An electronics retailer with its own repair desks wants a robot vacuum cleaner that also wipes hard floors with a wet pad. It will sell under the retailer's label to households with mixed carpet and tile. Each year the retailer reviews the range on returns and repairs, so owners must be able to empty, fill and clear hair from the robot without tools.

The robot must find its way through unlit rooms, notice small things left on the floor and stay off stairs. It must stop wetting the floor when it stands still. It charges on the retailer's existing dock and uses the battery voltage of the rest of the range.

The maker is a small-appliance firm with moulding, assembly and test lines. Its suppliers cover castings, turned and pressed metal, springs, rubber, textiles, extrusions, machining, prototypes, circuit boards, motors and battery packs.

| Need | Target or limit |
|---|---|
| Volume | 20,000 a year |
| Height | 110 mm at most |
| Rigid body in plan | within 390 mm |
| Dry mass | 4.2 kg at most |
| Dust; water | 450 ml; 240 ml at least |
| Suction rating | 6,000 Pa |
| Run at full power | 2.1 h |
| Supply | 14.4 V; 50 W at most |
| Travel speed | 0.25 m/s at least |
| Door sill | 18 mm |
| Room corner | swept to within 30 mm |
| Furniture contact | noticed at 5 N or less |
| Dock | two contacts, 94 mm between centres, 52 mm behind the robot's front; 20 V, 1.5 A |
| Safety | IEC 60335-2-2; battery to IEC 62133-2 |

# The design

**What the rooms ask**

With water and some dust the robot weighs about 4.1 kg, or 40 N. Three cases size it:

- Steady driving. At 10% rolling drag (4 N) plus 3 N from the wet pad, each 70 mm wheel needs 7 × 0.035 / 2 = 0.12 N m.
- The sill. A wheel carrying half the robot has its centre 17 mm above an 18 mm edge, and 30.6 mm behind it. It needs 20 × 0.0306 = 0.61 N m.
- Energy. With 3.4 Ah cells, 14.4 V × 6.8 Ah = 98 Wh, which over 2.1 h allows 47 W on average. Cells of 2.5 Ah and the same size would allow 34 W, less than the 31 W of blower, scanner, camera and processor and the 6 W that roller and wheels put out.

**Sharing out a 350 mm disc**

The wheels stand 240 mm apart on the middle line. The roller lies just ahead of their axle, then the battery, then a caster. The bin and tank fill the rear. The blower sits between roller and bin, and the main board above the battery.

| Choice | Alternative | Why the alternative loses |
|---|---|---|
| Laser scanner above the deck | Scanner in the nose | It sees only forward. The turret raises 80 mm to 100, still under 110 |
| Bin as a rear drawer that forms its own underside | Bin lifted out through the deck | The bay needs a floor: 24,000 mm² × 2.7 mm = 65 ml lost |
| Wheels on sprung arms, 24 mm drop | Fixed wheels | A sill lifts the nose, the tail is already on its pad, and the wheels hang |
| Flat sprung pad | Two driven discs | About 4 W more, with the 50 W already used |
| Metering pump | Wick | It goes on wetting a parked robot |

A stereo camera with an infrared lamp finds the small things that lie below the laser's plane.

**Wheels that follow the floor**

Three spur stages, 12:40, 12:42 and 12:60, give 58.3:1. The last meshes inside the wheel. At 0.9 a mesh, the motor's rated 3.5 mN m gives 0.15 N m and its 15 mN m stall gives 0.64 N m, against 0.12 and 0.61 needed. At 80 rpm the robot runs at 0.29 m/s.

At stall the last tooth carries 0.64 / 0.024 = 27 N over 4.2 mm of face: 27 / (4.2 × 0.8 × 0.3) = 27 MPa, acceptable in nylon for a short stall. The wheel's 20 N acts 17.2 mm from the axle's shoulder, where the section is 4.5 mm across: 38 MPa in steel. Its press fit in the ABS gear cover bears the same 0.34 N m, and how far that creeps has to be worked out before release. The sintered bush sees 20 / (6 × 10) = 0.3 MPa on average.

The spring pulls 11.5 N at 39.3 mm above the pivot, with the tyre 56 mm behind it: 8.1 N at the floor, plus nearly 1 N from the arm's weight. More would lift the robot off its stops and tilt the pad.

**A roller that rides on its own weight**

The cleaning head hangs on two pegs and floats 3 degrees down and 5 up, so the roller can follow the floor about 3 mm down and 5 mm up. Its motor drives through 12:40 and 12:25 with an idler, 6.9:1. It gives 8 mN m × 6.94 × 0.73 = 0.04 N m, or 2 N at the bristle tips. The head's weight, about 3.2 N, at a friction of 0.5 asks 1.6 N.

**Corners, knocks and stairs**

A round body leaves a corner untouched. A side brush on the right reaches 79 mm from its shaft. With the robot turned toward the corner, that ends about 20 mm short of it. Its gearmotor's 0.03 N m gives 0.38 N at that reach.

The bumper slides 4 mm on two pins in slots. Its switches close after 1.3 mm, when the two springs press with about 2.5 N. Three infrared sensors look down through windows in the nose. Two more look down beside the pad, 36 mm behind the axles, as without them only the map would protect a backing robot until a wheel drops.

**Air and water in one drawer**

Air passes from the roller through a soft throat into the bin, then through a mesh, an H13 filter and the blower to a grille at the right rear. The blower is a bought brushless unit, rated 6,000 Pa at 25 W. One foam gasket seals the bin's two ports, and a sprung latch holds it squeezed.

The tank shares the bin's moulding. A pump in a dry well feeds two channels in the mop plate, one for each half of the pad. Two leaf springs press the pad down with 4 N.

**Pieces and how they are made**

At 20,000 a year moulds pay, and most pieces are moulded with 0.6 degrees of draft.

| Pieces | Material | Process and what it asks |
|---|---|---|
| Chassis, bottom cover | PC-ABS V0, as they enclose the battery | Injection moulding; mould halves shut on 4 degree tapers |
| Shell, bumper and strip, wheel housings, gear covers, head, guard, ducts, latch, mop plate, roller core, plugs and end cap | ABS | Injection moulding; slides for grilles and side openings |
| Top panel, turret cap, windows, bin, its top and lid | PC | Injection moulding; bin top welded on |
| Gear plates, caster fork; head plate | PA6-GF30; PA6 | Injection moulding |
| Gears; wheels, caster roller | Acetal and PA6; acetal | Injection moulding; gates off running faces |
| Tyres, side brush; throat | TPE | Moulded over wheel and bristles; moulded alone |
| Keypad, fill plug | Silicone | Pressed |
| Flaps, seals, gaskets, silencer, felt, glide pads, mop pad | Rubber, foam, felt, PET, fabric | Die-cut, so flat |
| Scraper; heat sink | Natural rubber; aluminium | Cut from extruded profile |
| Charging plates; mop springs; camera bracket | Brass; 301 stainless; galvanised steel | Stamped and bent |
| Wheel axles; caster stem | C10C; 11SMnPb30 | Cold-headed; turned |
| Coil springs | 304 stainless | Coiled |
| Boards | FR4 | Etched and assembled |

Motors, blower, laser scanner, camera, sensors, pump, battery, filters, bushes, pins and screws are bought.

**Leads that move**

Each wheel's bundle hangs in a loop that pays out as the arm drops. The leads of scanner, keys and antenna are long enough to plug in with the shell held 130 mm up. Neighbouring sockets differ in series or in number of poles. Each rear floor sensor is wired to the front one on its side, under the chassis floor. The pump's supply crosses to the bin through two sprung contacts.

**Building it, and opening it again**

1. Chassis upright: caster, wheel modules, brush drive, blower, speaker, switches, camera.
2. Turned over: charge pins, floor sensors, head, duct floor, battery, bin, bottom cover; then roller, guard and side brush.
3. Upright: main board, leads, shell with scanner and keys, bumper, top panel. The mop slides in from behind, last.

The owner removes bin, pad, roller, side brush and caster roller by hand. The repair desk reaches the battery by pulling the side brush and bin and undoing four screws.

**Against the brief**

| Target | Verdict |
|---|---|
| 20,000 a year | Met: tooled processes throughout |
| Height, plan | Met: 100 mm; 353 mm long, 349 wide |
| Dry mass | Met: 3.7 kg |
| Dust, water | Estimated at 475 and 272 ml; to be tested by filling |
| 6,000 Pa | Met by the blower's rating; leakage to be tested |
| 2.1 h | Missed at full rating: the pack's 98 Wh allow 47 W, short of the 49 to 52 W that all ratings add up to, and so last 1.9 to 2.0 h. The roller must be slowed to save those 2 to 5 W, and the average draw is to be tested. Charging takes at least 7 h at 1 A |
| 14.4 V, 50 W | Voltage met. Power to be tested: 46 W rated without the wheels, which add 3 to 6 |
| Speed | Met: 0.29 m/s |
| 18 mm sill | To be tested. The nose's ramp ends at 20.2 mm. The stall torque exceeds the need by only 5%, and the edge asks a grip of tan 61° = 1.8, so the 2.8 mm tread blocks must catch it. Should the wheels stall or slip, they need a lower gear, for which the speed leaves room, or deeper blocks |
| Corner | Met: about 20 mm, on the brush's side |
| 5 N contact | On the bumper about 2.5 N plus the switch levers, to be tested on the flanks. For the rear, which has no switch, the controller reads the wheel motors' current, as 5 N adds 5 × 0.035 / 2 = 0.09 N m to each wheel's 0.12, to be tested on carpet. Missed at the turret, which has no switch either: its cap must yield and close one. How its four legs give way to a push from any side, without touching the scanner that turns 2 mm inside them, has to be worked out |
| Dock | Met: contacts at 94 and 52 mm; the charger runs on 20 V, and its 16.8 V × 1 A = 17 W leave 13 of the dock's 30 W for losses and the processor |
| Unlit rooms, small objects | To be tested |
| Stairs | To be tested, forward and in reverse. The controller holds backing to 0.15 m/s. Braked at 1.5 m/s², the robot then stops in 0.15² / (2 × 1.5) = 0.0075 m, against the 36 mm between rear sensors and axles; the stopping distance is to be tested with bin and tank full |
| No wetting at rest | To be tested on the stopped pump |
| Carpet beside tile | Open: the pad doesn't lift, so it would wet a carpet. A Hall sensor tells the controller that the pad is on; how the robot then keeps off carpet has to be worked out |
| No tools | Met for emptying, filling, brushes and caster; missed for hair wound round a drive wheel's axle, which the repair desk must clear. A wheel that comes off by hand needs a new axle and gear case: will the retailer leave this to its desks? |
| Safety standards | To be tested |

Two more margins are thin. The wheel springs' 9 N lies just under the least wheel load, estimated at 9.4 N, so a lighter build could tilt the pad and would need weaker springs. And if the power tests still run over, the roller must be slowed further.

The model that follows has neither the turret switch nor a drive wheel that comes off by hand. The turret switch holds up its release, as it alters moulds, and so do the creep of the axles' press fits, which may alter them too, and the tests on stairs, as a falling robot can hurt someone.

design.py (build123d, millimetres) builds the pieces and their assembly, and ends with product, the parts list, where each made piece names the folder of its shop programs. Its other words: bodies: what moves as one, the first standing still; joins: how the copies of a body hold; joints: a tree, each at 0 in the pose drawn; stops: copies that meet at the end of a range; couples: gears, screws, belts and cables; followers: pushed along until they touch; rolls: how it runs on the floor; springs: their two ends; cables: drawn only; order: each copy with the way it comes from, and how far; show: about six seconds of the product at work; along: threaded on before the wire is fixed; bends: pressed aside as the other moves; limbs: a latch, tab or flap that bends as part of its piece; yearly: how many are made in a year; spec: the ratings, loads, sizes and flows of such a product; drives: what moves each axis. Part 1 of 5:

FILE: design.py
"""Round lidar robot vacuum with a rear bin and tank and a flat mop. x to its right, y forward, z up."""

from functools import cache
from math import acos, asin, atan2, cos, degrees, dist, pi, radians, sin, tan

from build123d import *


# Mouldings and screws
DRAFT, LAND = 0.6, 2.9  # the land is the length of a bore that has no draft
SHUT_OFF = 4  # the lean of edges along which a mould's halves shut on each other
SKIN, WALL, RIB = 2.7, 2.2, 1.5  # outer mouldings, inner walls, ribs
CORNER = 1.2  # inside radius where the walls that take knocks meet
PILOT, CLEAR, BOSS = 2.4, 3.2, 6.4  # for 2.9 thread-forming screws
SMALL_PILOT, SMALL_CLEAR, SMALL_BOSS = 1.75, 2.4, 5  # for 2.2 thread-forming screws
BARB_REACH, BARB_L, BARB_ANGLE = 0.8, 2.8, 55  # snaps that let go under a pull
CLIP_T, CLIP_W, CLIP_SLIT, CLIP_REACH, CLIP_PLAY = 0.9, 3, 0.8, 0.5, 0.15  # the latching legs of sensors and connectors
SIDES = (1, -1)  # right, left

# Body
RADIUS = 174.6
HEIGHT = 100
TOP = 80
BELLY = 10  # ground clearance
FLAT_R, FLAT_Y, RISE = 141, 8, 0.28  # the flat of the underside, and the slope of the cone round it
SKIRT = 22.5  # lower edge of the side wall
SHOULDER_Y = -10  # where the side wall ends behind the bumper
NOSE_R = 165.5  # the body behind the bumper
NOSE_RIM, COVER_TOP = 21.6, 22.4  # the bottom cover's edge, in front and behind
RAMP_R, RAMP_TOP, RAMP_RISE = 167.6, 20.2, 0.41  # the nose is a ramp up to its rim, which rides over a sill of 20
KNEE_R, KNEE_Z = 164, 17.2  # where the ramp turns up to the rim
PLATE_Z, PLATE_TOP, CHASSIS_R = 24, 26.8, RADIUS - SKIN - 0.7  # floor of the chassis
DECK_Z, DECK_TOP = 75, 77.7
POST_TOP = 70.5
PANEL_R = 151  # front edge of the top panel
COVER_SCREWS = [(s * x, y) for x, y in ((73.5, 115.5), (116, -56)) for s in SIDES]
SHELL_POSTS = [(s * x, y) for x, y in ((84, 125), (158, -30)) for s in SIDES]
ROOF_POSTS = [(s * x, y) for x, y in ((100, -82), (55, -145)) for s in SIDES]
PANEL_HOOKS = [(100, 104), (155, -52), (105, -122)]
HOOK_Z = 68
CHASSIS_GATE, COVER_GATE, SHELL_GATE = (0, -68), (-78, 70), (25, -40)  # pips that the sprues stand on

# Exhaust grille
GRILLE_Z, GRILLE_ROW, GRILLE_ROWS = 37, 4.4, 8
GRILLE_START, GRILLE_PITCH, GRILLE_STAGGER = -32.9, 4.07, 2.3  # degrees
SLOT_L, SLOT_H = 10.8, 2.9

# Bumper
BUMPER_Y, BUMPER_END, BUMPER_TRAVEL = 2, -2.5, 4
STRIP_Z, STRIP_TOP, STRIP_R = 22, 26.5, 168
STRIP_SCREW_R, STRIP_BOSS_TOP = 171.2, 33.6
STRIP_ANGLES = [a for half in (1.5, 35, 67) for a in (half, 180 - half)]
BAND_TOP, BAND_START, BAND_PROUD = 35, 38, 1.6  # the raised rubbing band
GUIDE_PINS, GUIDE_L, GUIDE_W = [(s * 130, 90.5) for s in SIDES], 7, 4
GUIDE_PLAY, GUIDE_RELIEF = 0.4, 2  # outboard and inboard: under a knock from the side the far pin is the pivot and the near one runs free
STRIP_NOTCH, BRUSH_NOTCH = 171.8, 40  # radius of the notches round the cliff windows; bearing of the one at the side brush
WALL_WINDOW = (4.5, 56, 35.3, 70)  # y from, to; z from, to
WALL_PANE = (15.5, 45, 37, 67.5)
CAMERA_WINDOW = (-36, 36, 50, 70)  # x from, to; z from, to
BUMP_X, BUMP_Y = 76, 146  # faces that press the switches
PUSH_X, PUSH_Y, PUSH_Z, PUSH_L, PUSH_D, PUSH_WIRE = 48, 154, 30.4, 22, 7, 0.5  # bumper springs

# Underside
CONTACTS = [(s * 47, 126) for s in SIDES]
CONTACT_W, CONTACT_L, CONTACT_T, CONTACT_Z = 20, 16, 0.4, 9.8
CONTACT_LEG, CONTACT_GRIP = 8, BELLY + SKIN - CONTACT_Z  # before folding, and up to the fold
CHARGE_PINS = [(s * 40.5, CONTACTS[0][1]) for s in SIDES]
CLIFFS = [(161.2, 21), (162.5, 90), (161.2, 159), (160, -13), (160, 193)]  # radius, bearing; the last two look down behind the wheels
CLIFF_L, CLIFF_W, CLIFF_H, CLIFF_Z = 26, 10, 5.9, 16.2
CLIFF_LEG, CLIFF_LEG_IN, CLIFF_CATCH = 14.2, 2.4, PLATE_TOP + 3  # the sensors' legs: along the rim, inward, and their catch
DISH, DISH_FLAT, DISH_R, DISH_TOP = (115, 96), 28, 40, 14.3
SKID_R, SKID_ANGLE, SKID_D, SKID_T, SKID_SUNK = 156.8, 8.3, 13.5, 1, 0.6  # two glide pads on the ramp, each side of straight ahead
CLIFF_HOLE, FRONT_HOLE, PLUG_WAY = (138, 77), (30, 146), 10  # each passes a 3-pole JST PH plug or a 4-pole GH one

# Wheels: places are (y, z), depths are counted outward from the motor's face
TYRE_X, TYRE_W, TYRE_D, TREAD_D, RIM_D, LUGS = 120, 20, 70, 64.4, 57, 20
TYRE_KEYS = 16
AXLE = (0, TYRE_D / 2)
PIVOT, DROP = (56, 30), 25
WHEEL_MOTOR, WHEEL_FACE = (50, 51), 130.8
STOP_PIN, STOP_FOOT = (20, 52), 7.8
AXLE_R, AXLE_L, AXLE_HEAD, AXLE_HEAD_H, AXLE_X = 2.98, 34, 10, 1.8, 111.2  # runs in a 6 mm bush
AXLE_TIP, AXLE_BOSS = 4.5, 10.4
SHIELD_D, SHIELD_LIP, SHIELD_GAP = 53.2, 2, 0.4  # the labyrinth round the ring gear
SPRING_X, SPRING_Z, SPRING_FROM, SPRING_TO, SPRING_D, SPRING_WIRE = 138.5, 69.3, -29, 48, 8, 0.8
CASE_SCREWS = [(-1, 23), (30, 23), (33, 58.5)]
HOUSING_IN, HOUSING_OUT, HOUSING_TOP = 103.6, 146, 71.5
STEP_Y, STEP_Z = 58.5, 67  # the low front of the hood, which leads cross
HOUSING_SCREWS = [(124, -45), (154, -14), (107, 75)]
SWITCH_PAD, HORN_FACE = 150.2, SPRING_X - WHEEL_FACE - 1.5

# Gears
CASE_PLATE, INNER_ROW, OUTER_ROW, CASE_IN, CASE_OUT, CASE_BOSS = 1.8, 2.1, 6.9, 11, 13, 14.4
PINION_TEETH, FIRST_TEETH, SECOND_TEETH, RING_TEETH, IDLER_TEETH, OUTPUT_TEETH = 12, 40, 42, 60, 30, 25
FINE, MEDIUM, COARSE = 0.6, 0.7, 0.8  # modules
SHIFT, BACKLASH, PRESSURE = 0.3, 0.14, radians(20)
SECOND_START, FIT_SLIP = -6.8, 0.6  # a locating slot is so much longer than wide
GEAR_GATE, OUTPUT_GATE = 6.3, 5.3
MOTOR_SHAFT, MOTOR_FLAT, MOTOR_SCREW_R = 2.3, 1.9, 8
PINION_ROW, MOTOR_SEAT = OUTER_ROW - 0.3, CASE_PLATE + 0.5

# Cleaning head
ROLLER, ROLLER_X, ROLLER_L, ROLLER_R, CORE_R = (33, 20), 4, 159, 20, 10
FLAP_R, FLAP_T, FLAP_SLIT, FLAP_LEAD = 19.9, 2, 27, 50
FLAP_TABS, TAB_W = [s * x for x in (12, 40, 65) for s in SIDES], 8
TUFT_HOLE, TUFT_ROOT = 2, 6
TUFTS, TUFT_PITCH, TUFT_FROM, TUFT_TO = 28, 5.6, 28, 152  # degrees ahead of the flap, in the middle and at the ends
TUNNEL_R, TUNNEL_END, HEAD_RIM = 21, 90.3, 12
HEAD_PIVOT, HEAD_SINK, HEAD_FLOAT = (-22, 20.8), 3, 5  # degrees below and above a level floor
HEAD_ARMS = [(89.3, 1), (-75, -1)]  # inner face, and the way its peg points
HEAD_FACE, HEAD_MOTOR = 79.2, (44.4, 55.2)
HEAD_SCREWS = [(12.9, 36.8), (52.5, 37.5)]
HEAD_RESTS, HEAD_REST_Z = (-40, 48), 19
GUARD_X, GUARD_Y0, GUARD_Y1, GUARD_Z, GUARD_RAMP = 100, -2, 57, 5.8, 37
MOUTH, SCRAPER_L, SCRAPER_Z = (-79, 87, 18, 53), 165.2, 1.2  # the lip lands when the roller is pressed 1.5 into the floor
SKID_SEAMS = (-90, -85, 89, 95)
CORE_BORE, PLUG_D, CAP_D = 11.8, 25, 14
LATCH_IN, LATCH_OUT = 38.5, 61.5  # from the roller's middle
LEG_T, LEG_GAP, LEG_W, LEG_TOP, CATCH_Z = 1.3, 2.7, 6, 21.4, HEAD_RIM + 2  # the latches' U-springs
DETENTS, DETENT_Z = [(94.1, 46, -1), (-82.6, 53, 1)], 21.5  # face, y, and the way that the barb points

# Air
SUCTION = (-20, 28, 45)  # x from, to; top
PLENUM = (35, 85, 39)
SUCTION_END, PLENUM_END = -20, -12.5
SPOUT, SPOUT_END = (-17.5, 25.5, 26, 42.5), -23  # it is sealed over the head's pivot, where it only slides and tilts
THROAT_L, THROAT_T = 7, 1.2
DUCT_SCREWS = [(-24.8, -52), (-24.8, -26), (89.8, -50), (76, -7.8)]
DUCT_FLOOR_Z = 22.4
BLOWER, BLOWER_Z, BLOWER_SEAT, BLOWER_EYE = (62, -27), 42.6, 50, 26
BLOWER_SCREWS = [(84, 2), (40, 2), (95, -35)]
OUTLET = (-57.5, -42.7, 43.8, 60)  # y from, to; z from, to
EXHAUST_END = 142

# Caster
CASTER, CASTER_POCKET, CASTER_R, CASTER_W, TRAIL = (0, 130.5), 48, 14.5, 23, 8
FORK_TOP, CASTER_ROOF, STEM_Z, STEM_D, CLIP_Z = 31.6, 38, 36, 5, 46.2
FORK_THROAT = 2.6  # the roller's pin snaps through it
FINGER_Y, FINGER_T, FINGER_SLIT, FINGER_ROOT, FINGER_TIP = 1.6, 1.5, 1, 10.5, -2.4  # the springy front jaw of that throat, from the pin's centre

# Side brush
BRUSH, BRUSH_TURN, HUB_FOOT, HUB_TOP, HUB_DOME = (123, 87), 90, 5.5, 15, 7.5
ARM_W, ARM_T, ARM_Z, ARM_LEVEL, ARM_BEND, ARM_DROOP, ARM_L = 6.2, 3.4, 7.7, 12, 28, 28, 8.8  # each arm leaves the hub level, arches down, and ends straight
TUFT_W, TUFT_T, TUFT_BEND, TUFT_REACH = 4, 1.4, 7, 79
BRUSH_MOTOR = (97, 104)
BRUSH_SCREWS = [(96, 120.7), (92, 86), (79, 100)]

# Bin and tank
BAY = [(135.5, -110.3), (125.5, -101.8), (114.7, -62.3)]
BAY_FRONT, BAY_TOP = BAY[-1][1], 61.2
BIN_TOP, BIN_SEAT, BIN_PLAY, BIN_WALL = 60.6, 58.8, 0.75, 2.3
RAIL_X, RAIL_Z, RAIL_TOP, RAIL_FRONT, RAIL_BACK = 130, 21.4, 23.8, -68, -106
BIN_BAND = 26  # the step round the foot of the rear wall
PORT_GAP, PORT_GASKET_T, PORT_GASKET_W = 1.95, 3, 2.8
WELD_H, WELD_FLANK, WELD_MELT = 0.8, 10, 0.045  # the tongue of the bin's weld, and what melts off each flank
INLET_ROOT, INLET_OPEN = 46, 70  # where the inlet flap bends, and how far
DUST_X, DUST_Y, DUST_KNEE = -68.2, -135, 80  # the partition, and where it turns to meet the rear wall squarely
LID = (-62, 106.5, -131, -71)
LEDGE_Z = 54.6
LID_HOOKS, LID_TOE, LID_RIM, LID_TAB = (-25, 70), 22, 55.9, -112
LID_FRAME, LID_GAP = 3.7, 0.8  # the ledge's width under the lid, and the room behind the lid
SNAP_Y, SNAP_T, SNAP_W, SNAP_PLAY, LID_CATCH, TOE_CATCH = -123.7, 1.4, 9.2, 0.1, 42.5, 47  # the barbs swing at radius 56, inside the ledge's edge at 56.4
SNAP_ANGLE = 45  # their holding ramps are longer than the gasket's squeeze, and draw the lid down on it
LID_HINGE, LID_PIN, LID_PIN_L, LID_ROOM, LID_OPEN = (LID[3], 57.8), 1.5, 10, 3.1, 95
FILTER = (32, 102, 21.5, 54.5)  # x from, to; z from, to
FILTER_BACK, FILTER_SEAT = -97.2, -75.15  # the faces that hold the filters, at the bin's floor
PREFILTER_T, FILTER_GAP, FILTER_GASKET_T, FILTER_FRAME = 2, 2.05, 3, 2.5
PLEATS, PLEAT_PITCH, PULL_W, PULL_L = 32, 2, 16, 9  # 32 pleats 17 deep and 28 high: 300 cm2 of paper; the pull tabs
LATCH_W, LATCH_BACK, LATCH_SILL, LATCH_TRAVEL, LATCH_CORNER = 39, -158, 34.6, 3, 2
BAR_FOOT, BAR_TOP, BAR_R, APRON_R = 39.6, 46.6, RADIUS - 0.4, 171.3  # the bar, and the wall that closes the recess under it
LATCH_SHELF, APRON_FOOT = BAR_FOOT + 2, 30
LATCH_WALL, LATCH_BITE, LATCH_TIP = 3.8, 1.6, 0.3
LATCH_SPRING, LATCH_SEAT, LATCH_SPRING_D, LATCH_WIRE = (0, -166), 23.6, 6.4, 0.6
OUTLETS = [(-80, -91), (-80, -111)]
PUMP_Z, PUMP_H, PUMP_MOTOR, HOSE_FOOT = 11.6, 32, (-78.7, -106), OUTLETS[0]
HOSE_SEAL, HOSE_Z, HOSE_REACH, HOSE_END = (HOSE_FOOT[0], -84.3), BIN_SEAT - 3.3, 18, BELLY + BIN_WALL + 1  # it draws from the tank's lowest floor
FILL, BIN_PLUG = (-102, -86), (-78, -112)
FILL_D, FILL_RIM, FILL_FLANGE = 20, 23, 0.8  # the tank's mouth ends at its roof, so that no air is trapped; the plug's flange lies flush
CONTACT_SCREWS, CONTACT_SEAT, CONTACT_POCKET = [(BIN_PLUG[0] + s * 9.5, BIN_PLUG[1]) for s in SIDES], BAY_TOP + SKIN + 4, 6
GROOVE_X, GROOVE_END, GROOVE_TOP = 92, -70, 18.5
LIP_X, LIP_TOP = 95, 12
FIN_X, FIN_Z, CLIP_ROOT, CLIP_END = 28.2, 14.3, -141, -169.5
SHELF = (8, 19, -168.5, 15.8)  # the ledges that carry the mop's rear: x from, to; end; top

# Mop
PAD_T, MOP_TOP = 4, 6.8
MOP_DROP, MOP_RISE, MOP_RIM = 1, 0.8, 8.4  # it floats below and above a level floor
DRAINS = [(70, OUTLETS[0][1]), (-70, OUTLETS[1][1])]  # one for each outlet and each half of the pad
LEAVES, LEAF_W, LEAF_T, LEAF_FOOT, LEAF_L, LEAF_TIP = [(s * 45, -50) for s in SIDES], 10, 0.3, 13, 30, 4
LEAF_R, LEAF_DIP, LEAF_STUDS, STUD_D, STUD_HEAD, STUD_HEAD_H = 2.5, 15, (4, 10), 2.4, 4.8, 0.7
LEAF_ANGLE = degrees(asin((BELLY - MOP_TOP - LEAF_T + 0.04) / LEAF_L))
MAGNET, MAGNET_D, MAGNET_T = (-50, -22), 10, 2
TAPE_L, TAPE_YS = 150, (-30, -68, -126)

# Electrics
BATTERY, BATTERY_L, BATTERY_W, BATTERY_Z = (0, 81.7), 135, 37, 13.5
WELL_TOP, BATTERY_PLUG, PLUG_FOOT = 51, (-77.5, 78), 34
BOARD, BOARD_L, BOARD_W, BOARD_Z, BOARD_T = (0, 100), 150, 72, 59, 1.6
BOARD_HOLES = [(s * x, y) for x, y in ((62, 26), (50, -26)) for s in SIDES]
PROCESSOR, PROCESSOR_W, PROCESSOR_T = (14, 102), 40, 3
SINK_W, SINK_L, SINK_BASE, SINK_H, SINK_FINS = 44, 44, 3, 9.5, 9
ANTENNA, ANTENNA_L, ANTENNA_W, ANTENNA_T = (68, 28), 35, 9, 0.2  # under the deck, away from metal
RADIO_SOCKET, RADIO_PLUG_H = (39.5, 89), 1.9  # U.FL, beside the heat sink
SOCKETS = {  # side-entry headers: mouth on the main board's edge, bearing
    **{f"{side} {use}": ((s * BOARD_L / 2, y), 90 - 90 * s) for side, s in (("right", 1), ("left", -1)) for use, y in (("wheel", 75), ("cliff", 86.5), ("drop", 95))},
    "battery": ((-BOARD_L / 2, 108), 180),
    **{use: ((BOARD_L / 2, y), 0) for use, y in (("wall", 103.5), ("brush", 112))},
    **{use: ((x, BOARD[1] - BOARD_W / 2), 270) for use, x in (("roller", -29), ("speaker", -19.5), ("pump", -12), ("mop", -3), ("lidar", 8), ("keys", 20), ("blower", 34))},
    **{use: ((x, BOARD[1] + BOARD_W / 2), 90) for use, x in (("left bump", -41), ("camera", -27.5), ("charge", 0), ("front cliff", 30), ("right bump", 42))},
}
JST = {"VH": (3.96, 4.3), "EH": (2.5, 2), "PH": (2, 2.9), "ZH": (1.5, 2), "GH": (1.25, 2.2)}  # pitch and height of the wires; 7, 3, 2, 1 and 1 A
SERIES = dict.fromkeys(SOCKETS, "PH") | {"battery": "VH", "roller": "VH", "charge": "EH", "speaker": "ZH", "keys": "ZH", "brush": "GH", "right cliff": "GH", "left cliff": "GH"}  # no lead reaches a like socket with other pins
KEYS, KEY_X, KEY_D, KEY_BOARD_Z, KEY_SCREW_X = (0, 46), 10, 13, 66, 23
KEY_BOARD_L, KEY_BOARD_W = 56, 24
LIDAR, TURRET_D, CAP_RIM, LEG_R, LIDAR_SEAT = (0, -15), 76, 94, 33.2, 66
LIDAR_SCREWS = [(s * 29, LIDAR[1] + t * 29) for s in SIDES for t in SIDES]
CAMERA_Y, CAMERA_Z, CAMERA_SCREW_X, CAMERA_HOLE = 153, 60, 20, 2.2
BRACKET_Z, BRACKET_T, BRACKET_W, BRACKET_H, BRACKET_L = 48, 1, 48, 18, 15
BRACKET_SCREWS = [(s * 15, 144) for s in SIDES]
SENSOR_SCREWS, SENSOR_Z = [(160.3, 13.5), (153, 37.5)], 34
HALL_SCREWS, EAR_T = [(MAGNET[0] + s * 9.5, MAGNET[1]) for s in SIDES], 1.6
SOCKET_LEG, SOCKET_TOP = 7, WELL_TOP + WALL + 4.6
SPEAKER, SPEAKER_Z = (166, 201), 48  # radius, bearing


# ---------------------------------------------------------------- sketches and features


def polar(radius, angle, centre=(0, 0)):
    return centre[0] + radius * cos(radians(angle)), centre[1] + radius * sin(radians(angle))


def bearing(start, end):
    return degrees(atan2(end[1] - start[1], end[0] - start[0]))


def meeting(a, from_a, b, from_b, hand):
    """The point at these distances from a and b; left of a to b if hand is 1."""
    span = dist(a, b)
    return polar(from_a, bearing(a, b) + hand * degrees(acos((from_a**2 + span**2 - from_b**2) / (2 * from_a * span))), a)


def pressed_hole(pin):
    """The moulded hole that grips a steel pin."""
    return pin - 0.04


def both(points):
    return [(s * x, y) for s in SIDES for x, y in points]


def rounded(shape, corners):
    """The sketch with the corners nearest to each (x, y, radius) rounded."""
    with BuildSketch() as sketch:
        add(shape)
        for x, y, radius in corners:
            fillet(sketch.vertices().sort_by_distance((x, y, 0))[0], radius)
    return sketch.sketch


def outline(*corners):
    """A polygon through (x, y) or (x, y, radius)."""
    with BuildSketch() as sketch:
        Polygon(*[c[:2] for c in corners], align=None)
    return rounded(sketch.sketch, [c for c in corners if len(c) > 2])


def rect(x0, x1, y0, y1, radius=0):
    with BuildSketch() as sketch, Locations(((x0 + x1) / 2, (y0 + y1) / 2)):
        if radius:
            RectangleRounded(abs(x1 - x0), abs(y1 - y0), radius)
        else:
            Rectangle(abs(x1 - x0), abs(y1 - y0))
    return sketch.sketch


def discs(points, diameter):
    with BuildSketch() as sketch, Locations(*points):
        Circle(diameter / 2)
    return sketch.sketch


def disc(diameter, centre=(0, 0)):
    return discs([centre], diameter)


def slot(length, width, centre=(0, 0), angle=0):
    with BuildSketch() as sketch, Locations(centre):
        SlotOverall(length, width, rotation=angle)
    return sketch.sketch


def hull(*circles):
    """The taut outline round circles (x, y, radius)."""
    outer = [max(circles, key=lambda c: c[0] * cos(radians(a)) + c[1] * sin(radians(a)) + c[2]) for a in range(360)]
    ring = [c for c, before in zip(outer, outer[-1:] + outer) if c != before]
    ways = [bearing(a, b) - degrees(acos((a[2] - b[2]) / dist(a[:2], b[:2]))) for a, b in zip(ring, ring[1:] + ring)]
    with BuildSketch() as sketch:
        with BuildLine():
            for k, (a, b) in enumerate(zip(ring, ring[1:] + ring)):
                CenterArc(a[:2], a[2], ways[k - 1], (ways[k] - ways[k - 1]) % 360)
                Line(polar(a[2], ways[k], a), polar(b[2], ways[k], b))
        make_face()
    return sketch.sketch


def grown(shape, amount):
    with BuildSketch() as sketch:
        add(shape)
        offset(amount=amount, kind=Kind.INTERSECTION)
    return sketch.sketch


def paired(shape):
    """The sketch and its mirror image on the left."""
    return shape + shape.mirror(Plane.YZ)


def placed(shape, centre, angle=0):
    return Pos(*centre) * Rot(0, 0, angle) * shape


def prism(shape, start, end, draft=DRAFT, on=Plane.XY):
    """The sketch extruded from one height over a plane to another; it narrows toward the end by the draft."""
    solids = []
    for face in shape.faces():
        solid = Solid.extrude(Pos(0, 0, start) * face, (0, 0, end - start))
        if draft:
            flanks = [f for f in solid.faces() if abs(f.normal_at().Z) < 0.5]
            solid = solid.draft(flanks, Plane((0, 0, start), z_dir=(0, 0, end - start)), draft)
        solids.append(on.location * solid)
    return Part(solids)


def pad(shape, start, end, draft=DRAFT, on=Plane.XY):
    add(prism(shape, start, end, draft, on))


def pocket(shape, start, end, draft=DRAFT, on=Plane.XY):
    add(prism(shape, start, end, draft, on), mode=Mode.SUBTRACT)


def blended(shape, start, end, radius):
    """A drafted room with a fillet between its wall and its roof."""
    with BuildPart() as room:
        pad(shape, start, end)
        fillet(room.faces().sort_by(Axis.Z)[-1].edges(), radius)
    return room.part


def holes(points, diameter, start, end, on=Plane.XY):
    pocket(discs(points, diameter), start, end, 0, on)


def lead_in(centre, bore, mouth, way, depth=0.5, on=Plane.XY):
    pocket(disc(bore + 1.1 * depth, centre), mouth, mouth + way * depth, 30, on)


def press_seat(centre, pin, mouth, floor, on=Plane.XY):
    """A bore that leads a pin or bush in with its draft, and grips it on a straight land at its floor."""
    way = 1 if floor > mouth else -1
    land = floor - way * LAND
    pocket(disc(pin + 0.8, centre), mouth, mouth + way * 0.8, 30, on)
    pocket(disc(pressed_hole(pin) - 0.02, centre), land, mouth, -DRAFT, on)
    holes([centre], pressed_hole(pin) - 0.02, land, floor, on)


def revolved(*corners, centre=(0, 0)):
    """A profile of (radius, z) or (radius, z, fillet) turned about an upright axis."""
    return Pos(*centre) * Solid.revolve(Plane.XZ * outline(*corners).face(), 360, Axis.Z)


def barb(face, way, catch, onward, angle=BARB_ANGLE):
    """The section of a barb on the face of its arm: a ramp that holds at the height of the catch, and a lead-in of 30 degrees."""
    ramp = BARB_REACH / tan(radians(angle))
    corners = ((-0.8, 0), (0, 0), (BARB_REACH, ramp), (BARB_REACH, ramp + 0.4), (-0.3, BARB_L), (-0.8, BARB_L))
    return outline(*[(face + way * a, catch + onward * b) for a, b in corners])


def notch(half, floor, mouth, radius):
    """A U about x = 0 with round corners, whose sides open toward its mouth by the draft."""
    foot = half - abs(min(mouth, BIN_TOP) - floor) * tan(radians(DRAFT))
    corners = [(-foot, floor, radius), (foot, floor, radius), (half, mouth), (-half, mouth)]
    return outline(*corners[:: 1 if mouth > floor else -1])


def clip_legs(half, root, catch, across=0):
    """Two legs that rise from the root, with their outer faces at x = -half and half; their barbs catch on a face at that height."""
    z = catch + CLIP_PLAY
    leg = outline((half - CLIP_T, root), (half, root), (half, z), (half + CLIP_REACH, z), (half + CLIP_REACH, z + 0.3), (half - 0.3, z + 1.7), (half - CLIP_T, z + 1.7))
    pad(paired(leg), -across - CLIP_W / 2, -across + CLIP_W / 2, 0, REAR_VIEW)


def clip_ways(half, across=0, play=0.1):
    """The room in which those legs bend."""
    return paired(rect(half - CLIP_T - CLIP_SLIT, half + play, across - CLIP_W / 2 - 0.2, across + CLIP_W / 2 + 0.2))


def leaning(y, z, back=DRAFT):
    """The place of sketches in (x, z) on a wall that passes through y at this height, and leans back by an angle."""
    return Location((0, y + z * tan(radians(back)), 0), (90 + back, 0, 0))


def screw_posts(points, start, top, depth=10):
    """Tall bosses on the chassis floor, cored from below, with a pilot hole on top."""
    pad(discs(points, BOSS + 2 * (top - start) * tan(radians(DRAFT))), start, top)
    pocket(discs(points, 4.2), PLATE_Z, top - depth)
    pocket(discs(points, PILOT), top, top - depth)


SIDE_VIEW = Plane.YZ  # sketches in (y, z), heights along x
REAR_VIEW = Plane.XZ  # sketches in (x, z), heights along -y
FAR = 250


def gear(module, teeth, shift, tip=1, root=1.25, play=BACKLASH / 2):
    """An involute spur gear with a tooth on +x."""
    pitch = module * teeth / 2
    base, outer, inner = pitch * cos(PRESSURE), pitch + module * (shift + tip), pitch + module * (shift - root)
    involute = lambda angle: tan(angle) - angle
    half = lambda r: degrees((module * (pi / 2 + 2 * shift * tan(PRESSURE)) - play) / (2 * pitch) + involute(PRESSURE) - involute(acos(min(1, base / r))))
    low = max(base, inner)
    radii, step, edges = (low, (low + outer) / 2, outer), 360 / teeth, []
    for k in range(teeth):
        rising = [polar(r, k * step - half(r)) for r in radii]
        falling = [polar(r, k * step + half(r)) for r in radii[::-1]]
        gap = [polar(inner, k * step + half(low)), polar(inner, (k + 1) * step - half(low))]
        edges += [Edge.make_three_point_arc(*rising), Edge.make_line(rising[-1], falling[0]), Edge.make_three_point_arc(*falling), Edge.make_line(*gap)]
        if low > inner:
            edges += [Edge.make_line(falling[-1], gap[0]), Edge.make_line(gap[1], polar(low, (k + 1) * step - half(low)))]
    return Sketch([Face(Wire(edges))])


def meshed(turn, teeth, centre, other_teeth, other_centre):
    """Where a tooth of the other gear points, if a tooth of this one points at turn."""
    line = bearing(centre, other_centre)
    return line + 180 + 180 / other_teeth - (turn - line) * teeth / other_teeth


def spacing(module, teeth, other=PINION_TEETH):
    return module * (teeth + other) / 2


# The gear trains
SECOND = polar(spacing(COARSE, RING_TEETH, -PINION_TEETH), bearing(AXLE, WHEEL_MOTOR), AXLE)
FIRST = meeting(SECOND, spacing(MEDIUM, SECOND_TEETH), WHEEL_MOTOR, spacing(FINE, FIRST_TEETH), -1)
RING_TURN = bearing(AXLE, SECOND)
FIRST_TURN = meshed(RING_TURN, SECOND_TEETH, SECOND, PINION_TEETH, FIRST)
PINION_TURN = meshed(FIRST_TURN, FIRST_TEETH, FIRST, PINION_TEETH, WHEEL_MOTOR)
IDLER = polar(spacing(MEDIUM, OUTPUT_TEETH, IDLER_TEETH), 100, ROLLER)
HEAD_FIRST = meeting(IDLER, spacing(MEDIUM, IDLER_TEETH), HEAD_MOTOR, spacing(FINE, FIRST_TEETH), 1)
IDLER_TURN = meshed(FLAP_LEAD, OUTPUT_TEETH, ROLLER, IDLER_TEETH, IDLER)
HEAD_FIRST_TURN = meshed(IDLER_TURN, IDLER_TEETH, IDLER, PINION_TEETH, HEAD_FIRST)
HEAD_PINION_TURN = meshed(HEAD_FIRST_TURN, FIRST_TEETH, HEAD_FIRST, PINION_TEETH, HEAD_MOTOR)
WHEEL_MOTOR_TURN = bearing(WHEEL_MOTOR, FIRST) + 90
HEAD_MOTOR_TURN = bearing(HEAD_MOTOR, HEAD_FIRST) + 90
WHEEL_MOTOR_SCREWS = [polar(s * MOTOR_SCREW_R, WHEEL_MOTOR_TURN, WHEEL_MOTOR) for s in SIDES]
HEAD_MOTOR_SCREWS = [polar(s * MOTOR_SCREW_R, HEAD_MOTOR_TURN, HEAD_MOTOR) for s in SIDES]

# Detector switches 13 x 6, whose sliding contacts stay closed through the rest of the lever's stroke; their origin lies between their two holes
SWITCH_L, SWITCH_H, SWITCH_T, SWITCH_FOOT, SWITCH_PITCH, SWITCH_PILOT = 12.8, 6.5, 5.8, 1.5, 6.5, 1.3
TERMINAL_PITCH, TERMINAL_L = 5.08, 3.5
LEVER_HINGE, LEVER_L, LEVER_W, LEVER_T = (-5.4, 5.3), 10.8, 3.2, 0.3
LEVER_REST, LEVER_PRESSED, LEVER_BOTTOM = 32, 10, 2  # degrees; it closes at 25; pressed, its tip is 2.7 past that and 1.5 short of the bottom
LEVER_TIP = polar(LEVER_L, LEVER_PRESSED, LEVER_HINGE)
# A bump switch closes after 1.3 of the bumper's stroke; a knock on the flank gives the near one 3.2 and the far one 0.8
BUMP_SWITCH = (BUMP_X - LEVER_TIP[0], BUMP_Y - BUMPER_TRAVEL - LEVER_TIP[1] - LEVER_T / 2)
BUMP_SCREWS = both([polar(s * SWITCH_PITCH / 2, 0, BUMP_SWITCH) for s in SIDES])
# The stop pin meets the drop switch's lever aslant, and closes it in the last 4 degrees of the arm's drop
DROPPED = bearing(PIVOT, STOP_PIN) + DROP
DROP_LEVER = DROPPED + 90 + 35
DROP_TURN = DROP_LEVER - LEVER_PRESSED
DROP_HINGE = polar(1.5 - LEVER_L, DROP_LEVER, polar(1.5 + LEVER_T / 2, DROP_LEVER - 90, polar(dist(PIVOT, STOP_PIN), DROPPED, PIVOT)))
DROP_SWITCH = polar(-LEVER_HINGE[0], DROP_TURN, polar(-LEVER_HINGE[1], DROP_TURN + 90, DROP_HINGE))
DROP_SCREWS = [polar(s * SWITCH_PITCH / 2, DROP_TURN, DROP_SWITCH) for s in SIDES]

STRIP_SCREWS = [polar(STRIP_SCREW_R, a, (0, BUMPER_Y)) for a in STRIP_ANGLES]
TURRET_LEGS = [polar(LEG_R, a, LIDAR) for a in range(0, 360, 90)]
BOARD_SCREWS = [(BOARD[0] + x, BOARD[1] + y) for x, y in BOARD_HOLES]
KEY_PLACES = [(s * KEY_X, KEYS[1]) for s in SIDES]
KEY_SCREWS = [(s * KEY_SCREW_X, KEYS[1]) for s in SIDES]


# ---------------------------------------------------------------- body


def belly(lift=0):
    """All that lies above the underside, or above its inner face."""
    low = BELLY + lift
    return revolved((0, low), (FLAT_R, low, 25), (FLAT_R + 60, low + 60 * RISE), (FLAT_R + 60, TOP), (0, TOP), centre=(0, FLAT_Y))


def nose_ramp(lift=0):
    """What the ramp takes off the underside ahead of the shoulders, or off its inner face."""
    knee, steep = KNEE_Z + lift * (1 + RAMP_RISE**2) ** 0.5, (RAMP_TOP - KNEE_Z) / (RAMP_R - KNEE_R)
    ring = revolved((KNEE_R - 30, -5), (KNEE_R + 24, -5), (KNEE_R + 24, knee + 24 * steep), (KNEE_R, knee), (KNEE_R - 30, knee - 30 * RAMP_RISE))
    return (Pos(0, BUMPER_Y) * Rot(0, 0, -90) * ring) & prism(rect(-FAR, FAR, SHOULDER_Y - lift + 0.3, FAR), TOP, -10)


def skid_place(side):
    """The floor of a glide pad's seat in the ramp; z points out of the body, and y along the rim."""
    angle = 90 - side * SKID_ANGLE
    ramp = Location((*polar(SKID_R, angle, (0, BUMPER_Y)), KNEE_Z - RAMP_RISE * (KNEE_R - SKID_R)), (0, 0, angle))
    return ramp * Rot(0, 180 - degrees(atan2(RAMP_RISE, 1)), 0) * Pos(0, 0, -SKID_SUNK)


def underside(lift=0):
    return belly(lift) - nose_ramp(lift)


def body_plan(nose, rear, shoulder=SHOULDER_Y):
    return disc(2 * nose) + (disc(2 * rear) & rect(-FAR, FAR, -FAR, shoulder))


def bay_plan(more=0):
    wing = polar(30, bearing(BAY[1], BAY[0]), BAY[1])
    half = [(wing[0], -FAR), wing, BAY[1], (*BAY[2], 12)]
    plan = outline(*half, *[(-c[0], *c[1:]) for c in half[::-1]])
    return grown(plan, more) if more else plan


def cliff_plan(radius, angle, more=0):
    return placed(rect(-CLIFF_W / 2 - more, CLIFF_W / 2 + more, -CLIFF_L / 2 - more, CLIFF_L / 2 + more, 2 + more), polar(radius, angle), angle)


def wheel_opening():
    return outline((107.5, -35.8, 2), (133.2, -35.8, 2), (133.2, -15.5, 2), (147, -15.5, 2), (147, 35, 30), (145.6, 54, 3), (134, 56.5, 8), (107.5, 45, 3))


def guard_plan(more=0):
    x, y0, y1 = GUARD_X + more, GUARD_Y0 - more, GUARD_Y1 + more
    return outline((-x, y0, 1.5), (x, y0, 1.5), (x, y1 - 6), (x - 8, y1), (8 - x, y1), (-x, y1 - 6))


def brush_ridge(thickness):
    """The low ridge that lifts the side brush's bristles past the wheel."""
    return Pos(*BRUSH, 24.3) * Rot(0, 0, 60) * Rot(0, -14, 0) * Solid.make_torus(26, thickness)


def dish(more=0):
    """The hollow in the underside in which the side brush turns."""
    slope = (DISH_TOP - BELLY) / (DISH_R - DISH_FLAT)
    return revolved((0, 0), (DISH_R + (BELLY + more) / slope, 0), (DISH_FLAT, DISH_TOP + more, 24), (0, DISH_TOP + more), centre=DISH)


def hub_way():
    """The opening for the side brush's hub."""
    return prism(disc(28.8, BRUSH), BELLY, PLATE_Z, SHUT_OFF)


def rail_plan(more=0):
    """The flange on each side of the bin that slides between the bottom cover and the chassis."""
    return outline((BAY[2][0] - 6, RAIL_FRONT + more), (RAIL_X + more, RAIL_FRONT + more, 8), (RAIL_X + more, RAIL_BACK), (BAY[2][0] - 6, RAIL_BACK))


def make_bottom_cover():
    nose = disc(2 * RAMP_R, (0, BUMPER_Y))
    plan = nose + body_plan(FLAT_R, RADIUS - 0.3) - bay_plan(-0.5)
    inside = disc(2 * RAMP_R - 4, (0, BUMPER_Y)) + body_plan(FLAT_R, RADIUS - 2.3, SHOULDER_Y - 2) - bay_plan(1.5)
    near_brush = prism(disc(72, BRUSH) & disc(2 * FLAT_R + 20), 0, 17, 0)
    caster_swell = Pos(*CASTER, BELLY) * Rot(1.6, 0, 0) * revolved((0, -0.5), (25, -0.5), (30, 0.9), (30, 2), (0, 2))
    with BuildPart() as room:
        pad(inside, COVER_TOP, 5)
        add(underside(SKIN), mode=Mode.INTERSECT)
        add(dish(SKIN), mode=Mode.SUBTRACT)
        add(brush_ridge(9 - SKIN) & near_brush)
    with BuildPart() as cover:
        pad(plan, COVER_TOP, 5)
        add(belly(), mode=Mode.INTERSECT)
        add(caster_swell)
        add([nose_ramp(), dish()], mode=Mode.SUBTRACT)
        add(brush_ridge(9) & near_brush)
        add(room.part, mode=Mode.SUBTRACT)
        pocket(rect(-FAR, FAR, SHOULDER_Y - 2.5, FAR) - (rect(-FAR, FAR, -FAR, SHOULDER_Y + 1) - disc(2 * RAMP_R + 1, (0, BUMPER_Y))), NOSE_RIM, PLATE_Z, 0)
        pocket(paired(rail_plan(0.5) + rect(BAY[1][0] - 3, RAIL_X + 0.5, RAIL_BACK - 4, RAIL_BACK)), RAIL_Z - 0.1, PLATE_Z, 0)
        # collars round the wheels, the caster and the cliff windows, and the screw towers
        seat = CLIFF_Z + CLIFF_H - 1.2
        inner = [prism(paired(grown(wheel_opening(), 1.9)), BELLY, 17.5), prism(disc(CASTER_POCKET + 4, CASTER), BELLY, PLATE_Z - 0.2), prism(discs(COVER_SCREWS, 11.6), BELLY, PLATE_Z)]
        inner += [prism(cliff_plan(*c, 1.7), BELLY, seat) for c in CLIFFS]
        add([(shape & underside(1)) - dish(1) for shape in inner])
        # ribs under the battery, and rests for the head and its pegs
        pad(Sketch() + [rect(x - 0.7, x + 0.7, BATTERY[1] - 17, BATTERY[1] + 17) for x in (-55, -20, 20, 55)], BELLY + 2, BATTERY_Z)
        pad(Sketch() + [rect(x - 5, x + 5, GUARD_Y1 + 1.2, GUARD_Y1 + 3.2) for x in HEAD_RESTS], BELLY + 2, HEAD_REST_Z - (GUARD_Y1 + 2.7 - HEAD_PIVOT[0]) * sin(radians(HEAD_SINK)))
        pad(Sketch() + [rect(x + way * 5, x + way * 7.4, HEAD_PIVOT[0] - 2.6, HEAD_PIVOT[0] + 2.6) for x, way in HEAD_ARMS], BELLY + 2, HEAD_PIVOT[1] - 3.2)
        pad(Sketch() + [rect(-90, 90, y - 0.7, y + 0.7) for y in (-36, -48)], BELLY + 2, 17)
        pad(disc(4.6, COVER_GATE), BELLY + 2, PLATE_Z)
        # openings
        pocket(paired(wheel_opening()) + guard_plan(0.7), 5, PLATE_Z, 0.6)
        add(hub_way(), mode=Mode.SUBTRACT)
        pocket(disc(CASTER_POCKET + 0.4, CASTER), 5, PLATE_Z)
        pocket(disc(33, BRUSH), 5, DISH_TOP + 0.9)  # the step round the side brush's hub
        for cliff in CLIFFS:
            pocket(cliff_plan(*cliff, 0.25), 5, seat)
            pocket(cliff_plan(*cliff, 1.4), PLATE_Z, seat, 0)
        pocket(discs(COVER_SCREWS, 7.8), 5, PLATE_Z - 2)
        holes(COVER_SCREWS, CLEAR, 5, PLATE_Z)
        # the charging plates lie on islands in shallow recesses
        for x, y in CONTACTS:
            pocket(rect(x - 16.5, x + 16.5, y - 15, y + 30, 5) - rect(x - 14, x + 14, y - 12.5, y + 12.5, 4), BELLY - 1, BELLY + 1, 10)
            pocket(rect(x - 14.5, x + 14.5, y - 13, y + 13), BELLY - 1, CONTACT_Z + CONTACT_T, 0)
            pocket(Sketch() + [rect(x + s * (CONTACT_W / 2 - 2 * CONTACT_T), x + s * (CONTACT_W / 2 + 0.3), y - CONTACT_L / 2 - 0.3, y + CONTACT_L / 2 + 0.3) for s in SIDES], BELLY - 1, BELLY + 4, 0)
        pocket(rect(-41, 41, -57, -9, 3), BELLY - 1, BELLY + 0.4, 0)  # field for the rating label
        for side in SIDES:  # the flanks of the pads' seats are bevelled, so that they leave the mould
            add(skid_place(side) * prism(disc(SKID_D + 0.2), 0, 1.5, -25), mode=Mode.SUBTRACT)
    return cover.part


def make_glide_pad():
    """A self-adhesive disc on which the nose slides up a sill."""
    with BuildPart() as glide:
        pad(disc(SKID_D), 0, SKID_T, 0)
    return glide.part


def wheel_room(more=0):
    plan = outline((HOUSING_IN, -37.8, 3), (HOUSING_OUT, -37.8, 3), (HOUSING_OUT, 64.5, 1), (133, 67.8, 3), (HOUSING_IN, 67.8, 2))
    return grown(plan, more) if more else plan


def well_plan(more=0):
    """The battery's well, with room for its lead on the left."""
    return rect(-BATTERY_L / 2 - 18 - more, BATTERY_L / 2 + 0.9 + more, BATTERY[1] - BATTERY_W / 2 - 0.7 - more, BATTERY[1] + BATTERY_W / 2 + 0.7 + more, 2 + more)


def duct_plan(more=0):
    suction = rect(SUCTION[0] - more, SUCTION[1] + more, BAY_FRONT + (1 if more else -3), SUCTION_END + (0 if more else 3))
    return suction, rect(PLENUM[0] - more, PLENUM[1] + more, BAY_FRONT + (1 if more else -3), PLENUM_END + more)


def latch_way():
    """The opening for the hook of the bin's latch, in the bin's top and in the bay's roof."""
    return rect(-8.5, 8.5, LATCH_BACK - LATCH_WALL - 0.25, LATCH_BACK - 0.35)


def latch_tongue():
    """It carries the latch's hook from the bay's roof across to the shell."""
    return rect(-12, 12, -FAR, -166) & disc(2 * CHASSIS_R)


def open_ends():
    """The leaning bounds of the bay's mouth and of the suction channel's."""
    return [prism(plan, PLATE_TOP, POST_TOP, SHUT_OFF) for plan in (disc(2 * CHASSIS_R - 0.4), rect(-FAR, FAR, -FAR, SUCTION_END))]

def make_chassis():
    """The floor with its wells, channels and posts."""
    bay_end, suction_end = open_ends()
    roof = BAY_TOP + SKIN
    screws, brush = both(HOUSING_SCREWS), BRUSH_SCREWS
    with BuildPart() as chassis:
        pad(body_plan(NOSE_R, CHASSIS_R, SHOULDER_Y - SKIN - 0.4), PLATE_Z, PLATE_TOP, 0)
        # bin bay, battery well, caster cup and the two air channels
        add(prism(bay_plan(SKIN), PLATE_TOP, roof) & bay_end)
        pad(Sketch() + [rect(x - RIB / 2, x + RIB / 2, -132, -64) for x in range(-90, 91, 36)] + [rect(-92, 92, y - RIB / 2, y + RIB / 2) for y in (-76, -104, -130)], roof, roof + 4)
        pad(well_plan(WALL), PLATE_TOP, WELL_TOP + WALL)
        pad(disc(CASTER_POCKET + 2 * WALL + 0.4, CASTER), PLATE_TOP, CASTER_ROOF + WALL)
        suction, plenum = duct_plan(WALL)
        add(prism(suction, PLATE_TOP, SUCTION[2] + WALL) & suction_end)
        pad(plenum, PLATE_TOP, PLENUM[2] + WALL)
        # bosses
        pad(discs(COVER_SCREWS, BOSS + 0.2) + discs(DUCT_SCREWS, BOSS + 0.2), PLATE_TOP, PLATE_Z + 10)
        pad(discs(SENSOR_SCREWS + HALL_SCREWS, SMALL_BOSS + 0.2), PLATE_TOP, SENSOR_Z)
        pad(discs(CONTACT_SCREWS, SMALL_BOSS + 0.2), roof, CONTACT_SEAT)
        pad(discs(screws + brush, BOSS), PLATE_Z, 18.2)
        pad(discs(BUMP_SCREWS, 3.8), PLATE_Z, 22.2, 0)
        pad(discs(ROOF_POSTS, BOSS + 0.2), roof, POST_TOP)
        pad(disc(4.4, CHASSIS_GATE), roof, POST_TOP)
        pad(discs(BOARD_SCREWS[2:], BOSS + 0.2), WELL_TOP + WALL, BOARD_Z)
        pad(discs(BRACKET_SCREWS, BOSS + 0.2), CASTER_ROOF + WALL, BRACKET_Z)
        pad(disc(STEM_D + 4.6, CASTER), CASTER_ROOF + WALL, CLIP_Z - 0.2)
        screw_posts(SHELL_POSTS, PLATE_TOP, POST_TOP)
        screw_posts(BOARD_SCREWS[:2], PLATE_TOP, BOARD_Z)
        screw_posts(BLOWER_SCREWS, PLATE_TOP, BLOWER_SEAT)
        # their rooms
        for plan, height in ((bay_plan(), BAY_TOP), (well_plan(), WELL_TOP), (disc(CASTER_POCKET + 0.4, CASTER), CASTER_ROOF)):
            add(blended(plan, PLATE_Z, height, 0.8), mode=Mode.SUBTRACT)
        for plan, duct in zip(duct_plan(), (SUCTION, PLENUM)):
            pocket(plan, PLATE_Z, duct[2])
        pad(disc(STEM_D + 4.6, CASTER), CASTER_ROOF, STEM_Z + 1)
        pad(Sketch() + [rect(-BATTERY_L / 2 - 2.4, -BATTERY_L / 2 - 0.5, BATTERY[1] + s * 10, BATTERY[1] + s * 20) for s in SIDES], WELL_TOP, PLATE_Z + 6)
        pad(latch_tongue(), BAY_TOP, roof, 0)
        # openings for the wheels and the head, and the notches in which the bumper's posts stop
        head = rect(-96.5, 98.8, 8, 60, 2) + rect(SUCTION[0] - 3, SUCTION[1] + 3, SUCTION_END, 9) + [rect(x - way * 0.8, x + way * 3.4, HEAD_PIVOT[0] - 5, 9) for x, way in HEAD_ARMS]
        reliefs = rect(BUMP_X - 4.5, BUMP_X + 4.5, BUMP_Y - BUMPER_TRAVEL - 0.06, FAR) + rect(PUSH_X - 2.5, PUSH_X + 2.5, PUSH_Y - BUMPER_TRAVEL - 0.06, FAR)
        pocket(paired(wheel_room()) + head + paired(reliefs) + disc(17, BRUSH) + discs([*both([CLIFF_HOLE]), FRONT_HOLE, MAGNET], PLUG_WAY) + discs(CHARGE_PINS, pressed_hole(4)), PLATE_Z - 0.5, PLATE_TOP, 0)
        for pin in CHARGE_PINS:
            lead_in(pin, 4, PLATE_Z, 1)
        # the cliff sensors' legs pass the floor and latch on ribs
        for radius, angle in CLIFFS:
            rib = rect(CLIFF_LEG + 0.1, CLIFF_LEG + 0.1 + RIB, CLIFF_LEG_IN - CLIP_W / 2 - 0.2, CLIFF_LEG_IN + CLIP_W / 2 + 0.2)
            pad(placed(paired(rib), polar(radius, angle), angle + 90), PLATE_TOP, CLIFF_CATCH)
            pocket(placed(clip_ways(CLIFF_LEG, CLIFF_LEG_IN), polar(radius, angle), angle + 90), PLATE_Z, PLATE_TOP, 0)
        # forks for the head's pegs
        pad(Sketch() + [rect(x + way * 3.4, x + way * 9.5, HEAD_PIVOT[0] + s * 3.15, HEAD_PIVOT[0] + s * 5.3) for x, way in HEAD_ARMS for s in SIDES], PLATE_Z, HEAD_PIVOT[1] - 3)
        # cradles whose lips keep the bumper springs pressed until the strip's blades slide in, the exhaust duct's stop, and the speaker's baffle
        seat = PUSH_Y - PUSH_L
        cradle = rect(PUSH_X - 5.5, PUSH_X + 5.5, seat - 2, PUSH_Y + 2.2) - rect(PUSH_X - PUSH_D / 2 - 0.15, PUSH_X + PUSH_D / 2 + 0.15, seat - 0.04, PUSH_Y + 0.4)
        pad(paired(cradle - rect(PUSH_X - 2.5, PUSH_X + 2.5, PUSH_Y, FAR)), PLATE_TOP, PUSH_Z + 4.5)
        pad(rect(EXHAUST_END + 0.1, EXHAUST_END + 2.3, -49, -42), PLATE_TOP, 37.3)
        pad(placed(rect(0, 2.4, -17, 17) - rect(-1, 3, -11, 11), polar(*SPEAKER), SPEAKER[1]), PLATE_TOP, SPEAKER_Z + 15)
        # holes
        pocket(discs(COVER_SCREWS + DUCT_SCREWS, PILOT), PLATE_Z, PLATE_Z + 10)
        pocket(discs(screws + brush, PILOT), PLATE_TOP, 18.2)
        pocket(discs(SENSOR_SCREWS, SMALL_PILOT), SENSOR_Z, PLATE_TOP - 1)
        pocket(discs(HALL_SCREWS, SMALL_PILOT), PLATE_Z, SENSOR_Z)
        pocket(discs(CONTACT_SCREWS, SMALL_PILOT), CONTACT_SEAT, BAY_TOP + 1.05)
        holes(BUMP_SCREWS, SWITCH_PILOT, PLATE_TOP, 22.2)
        pocket(discs(ROOF_POSTS, PILOT), POST_TOP, BAY_TOP + 1)
        pocket(discs(BOARD_SCREWS[2:], PILOT), BOARD_Z, WELL_TOP + 1.05)
        pocket(discs(BRACKET_SCREWS, PILOT), BRACKET_Z, CASTER_ROOF + 1.2)
        pocket(disc(STEM_D + 0.35, CASTER), STEM_Z + 1, CLIP_Z)
        holes([BLOWER], BLOWER_EYE, PLENUM[2], PLENUM[2] + WALL)
        pocket(placed(rect(-4.6, 4.6, -6.1, 6.1) + rect(-SOCKET_LEG - 0.1, SOCKET_LEG + 0.1, -CLIP_W / 2 - 0.2, CLIP_W / 2 + 0.2), BATTERY_PLUG, 90), WELL_TOP, WELL_TOP + WALL, 0)
        pocket(latch_way() + placed(rect(-6, 6, -3.5, 3.5), BIN_PLUG), BAY_TOP, roof, 0)
    return chassis.part


def grille_slots():
    """(bearing, height, open) of each slot; the top row and the first of each long row are blind."""
    exhaust = [(GRILLE_START + GRILLE_STAGGER * (row % 2) + GRILLE_PITCH * k, GRILLE_Z + GRILLE_ROW * row, row < GRILLE_ROWS - 1 and (k > 0 or row % 2 == 1)) for row in range(GRILLE_ROWS) for k in range(7 - row % 2)]
    speaker = [(SPEAKER[1] + GRILLE_PITCH * (k - 0.5), SPEAKER_Z + GRILLE_ROW * (row - 1.5), True) for row in range(4) for k in range(2)]
    return exhaust, speaker


def facing(angle):
    """An upright plane through the middle of the robot that faces this bearing."""
    return Plane((0, 0, 0), x_dir=(*polar(1, angle + 90), 0), z_dir=(*polar(1, angle), 0))


def shell_room():
    return blended(body_plan(NOSE_R - SKIN, RADIUS - SKIN, SHOULDER_Y - SKIN), SKIRT, DECK_Z, CORNER)


def shell_notches():
    """The nose stands on the chassis, and has notches for the camera, the wall sensor and the bumper's posts."""
    nose = disc(2 * NOSE_R + 0.6)
    notches = [(rect(-34.5, 34.5, 140, FAR), CAMERA_Z + 9), (rect(150, FAR, 2.4, 49.6), 63), (paired(rect(PUSH_X - 7, BUMP_X + 7, 135, FAR)), PUSH_Z + 4.8)]
    return [prism(nose, PLATE_TOP, SKIRT, -SHUT_OFF), *[prism(plan & nose, height, SKIRT, -SHUT_OFF) for plan, height in notches]]


def bin_mouth():
    return prism(rect(-BAY[0][0], BAY[0][0], -FAR, -100), SKIRT, BAY_TOP)


def make_upper_shell():
    with BuildPart() as shell:
        pad(body_plan(NOSE_R, RADIUS), SKIRT, TOP)
        pocket(disc(2 * RADIUS - 5), TOP, DECK_TOP, 0)
        add(shell_room(), mode=Mode.SUBTRACT)
        for opening in (*shell_notches(), bin_mouth()):
            add(opening, mode=Mode.SUBTRACT)
        pocket(outline((-RADIUS + 1, BAY_TOP), (-RADIUS + 4, BAY_TOP), (-RADIUS + 4, BAY_TOP + 1)), -10, 10, 0, SIDE_VIEW)  # leads the latch's hook under the wall
        # screw cups, turret collar, bosses and catches under the deck
        posts = SHELL_POSTS + ROOF_POSTS
        pad(discs(posts, 11), DECK_Z, POST_TOP)
        pocket(discs(posts, 7), DECK_TOP, POST_TOP + 2)
        holes(posts, CLEAR, POST_TOP, DECK_Z)
        pad(disc(TURRET_D, LIDAR) - disc(TURRET_D - 4, LIDAR) + disc(4.4, SHELL_GATE), DECK_TOP, TOP + 5)
        pad(discs(LIDAR_SCREWS, BOSS + 0.2), DECK_Z, LIDAR_SEAT)
        pocket(discs(LIDAR_SCREWS, PILOT), LIDAR_SEAT, DECK_Z)
        pad(discs(KEY_SCREWS, SMALL_BOSS + 0.2), DECK_Z, KEY_BOARD_Z + BOARD_T)
        pocket(discs(KEY_SCREWS, SMALL_PILOT), KEY_BOARD_Z + BOARD_T, DECK_Z + 0.5)
        pad(paired(Sketch() + [rect(x + 0.1, x + 1.9, y - 5, y + 5) for x, y in PANEL_HOOKS]), DECK_Z, HOOK_Z)
        openings = paired(Sketch() + [rect(x - 2.6, x + 0.1, y - 4.5, y + 4.5) for x, y in PANEL_HOOKS]) + disc(60, LIDAR) + discs(TURRET_LEGS, SMALL_CLEAR) + discs(KEY_PLACES, KEY_D + 0.6)
        x, y = GUIDE_PINS[0]
        guides = paired(rect(x - GUIDE_W / 2 - GUIDE_RELIEF, x + GUIDE_W / 2 + GUIDE_PLAY, y - BUMPER_TRAVEL - GUIDE_L / 2, y + GUIDE_L / 2, 1.5))
        pocket(openings + guides, DECK_Z, DECK_TOP, 0)
        # grilles
        cutters = []
        for slots, way in zip(grille_slots(), (0, 180)):
            for angle, z, through in slots:
                depth, across = polar(RADIUS - 0.3, angle - way)
                shape = slot(SLOT_L * cos(radians(angle - way)), SLOT_H, (across, z))
                cutter = prism(shape, depth + 4, depth - 7.5, DRAFT, facing(way))
                cutters.append(cutter if through else cutter - prism(disc(2 * RADIUS - 1.8), SKIRT, TOP))
        add(cutters, mode=Mode.SUBTRACT)
    return shell.part


def make_top_panel():
    """The gloss panel on the deck; it is prised off at its front edge to reach the screws."""
    with BuildPart() as panel:
        pad(body_plan(PANEL_R, RADIUS - 2.8, SHOULDER_Y - 0.6) - disc(TURRET_D + 0.6, LIDAR) - discs(KEY_PLACES, KEY_D + 0.6), DECK_TOP, TOP, 0)
        for x, y in PANEL_HOOKS:
            pad(paired(rect(x - 1.5, x, y - 4, y + 4)), DECK_TOP, HOOK_Z - BARB_L)
            pad(paired(barb(x, 1, HOOK_Z, -1)), -y - 3, -y + 3, 0, REAR_VIEW)
    return panel.part


def make_turret_cap():
    """Guards the lidar's head, which looks out between its legs."""
    r, legs = TURRET_D / 2, [polar(LEG_R, a) for a in range(0, 360, 90)]
    with BuildPart() as cap:
        add(revolved((0, HEIGHT), (r - 0.15, HEIGHT, 3), (r, CAP_RIM), (r - 1.7, CAP_RIM), (r - 1.8, HEIGHT - 2, 0.3), (0, HEIGHT - 2)))
        pad(discs(legs, SMALL_BOSS + 0.2), HEIGHT - 2, DECK_TOP)
        pad(Sketch() + [placed(rect(LEG_R, r - 1, -0.8, 0.8) + rect(LEG_R - 0.8, LEG_R + 0.8, -5.5, 5.5), (0, 0), a) for a in range(0, 360, 90)], HEIGHT - 2, CAP_RIM)  # webs that stiffen the legs' roots
        pocket(discs(legs, SMALL_PILOT), DECK_TOP, DECK_TOP + 8)
    return cap.part


def make_keypad():
    """Start and home keys on one soft web."""
    keys, bosses = both([(KEY_X, 0)]), both([(KEY_SCREW_X, 0)])
    with BuildPart() as keypad:
        pad(rect(-KEY_SCREW_X - 5, KEY_SCREW_X + 5, -9, 9, 4), DECK_Z - 1.2, DECK_Z, 0)
        pad(discs(bosses, 7.6), DECK_Z - 1.2, KEY_BOARD_Z + BOARD_T)  # sleeves that the board presses against the deck
        pocket(discs(bosses, SMALL_BOSS + 0.15), DECK_Z, KEY_BOARD_Z)
        pad(discs(keys, KEY_D), DECK_Z, TOP + 0.3)
        pocket(discs(keys, KEY_D - 3), DECK_Z - 1.2, TOP - 1.5)
        pad(discs(keys, 3.6), TOP - 1.5, KEY_BOARD_Z + BOARD_T + 5.4)
    return keypad.part


# ---------------------------------------------------------------- bumper


def bumper_round(radius, start=STRIP_TOP, end=TOP):
    """A cone about the bumper's centre that has this radius at the bumper's lower edge."""
    return prism(disc(2 * (radius + (STRIP_TOP - start) * tan(radians(DRAFT))), (0, BUMPER_Y)), start, end)


def bumper_room():
    """The bumper's inside; it flares a little toward the two ends."""
    return blended(hull((0, BUMPER_Y, RADIUS - SKIN), (0, -20, RADIUS - SKIN + 0.4)), STRIP_TOP, DECK_TOP + 0.2, CORNER)


def window_ways(more=0):
    """The openings for the wall sensor's and the camera's windows, each in the direction of its slide."""
    frame = lambda a, b, c, d: rect(a - more, b + more, c - more, d + more, 3 + more)
    return prism(frame(*WALL_WINDOW), RADIUS + 2, 150, DRAFT, SIDE_VIEW), prism(frame(*CAMERA_WINDOW), -RADIUS - 4, -150, DRAFT, REAR_VIEW)
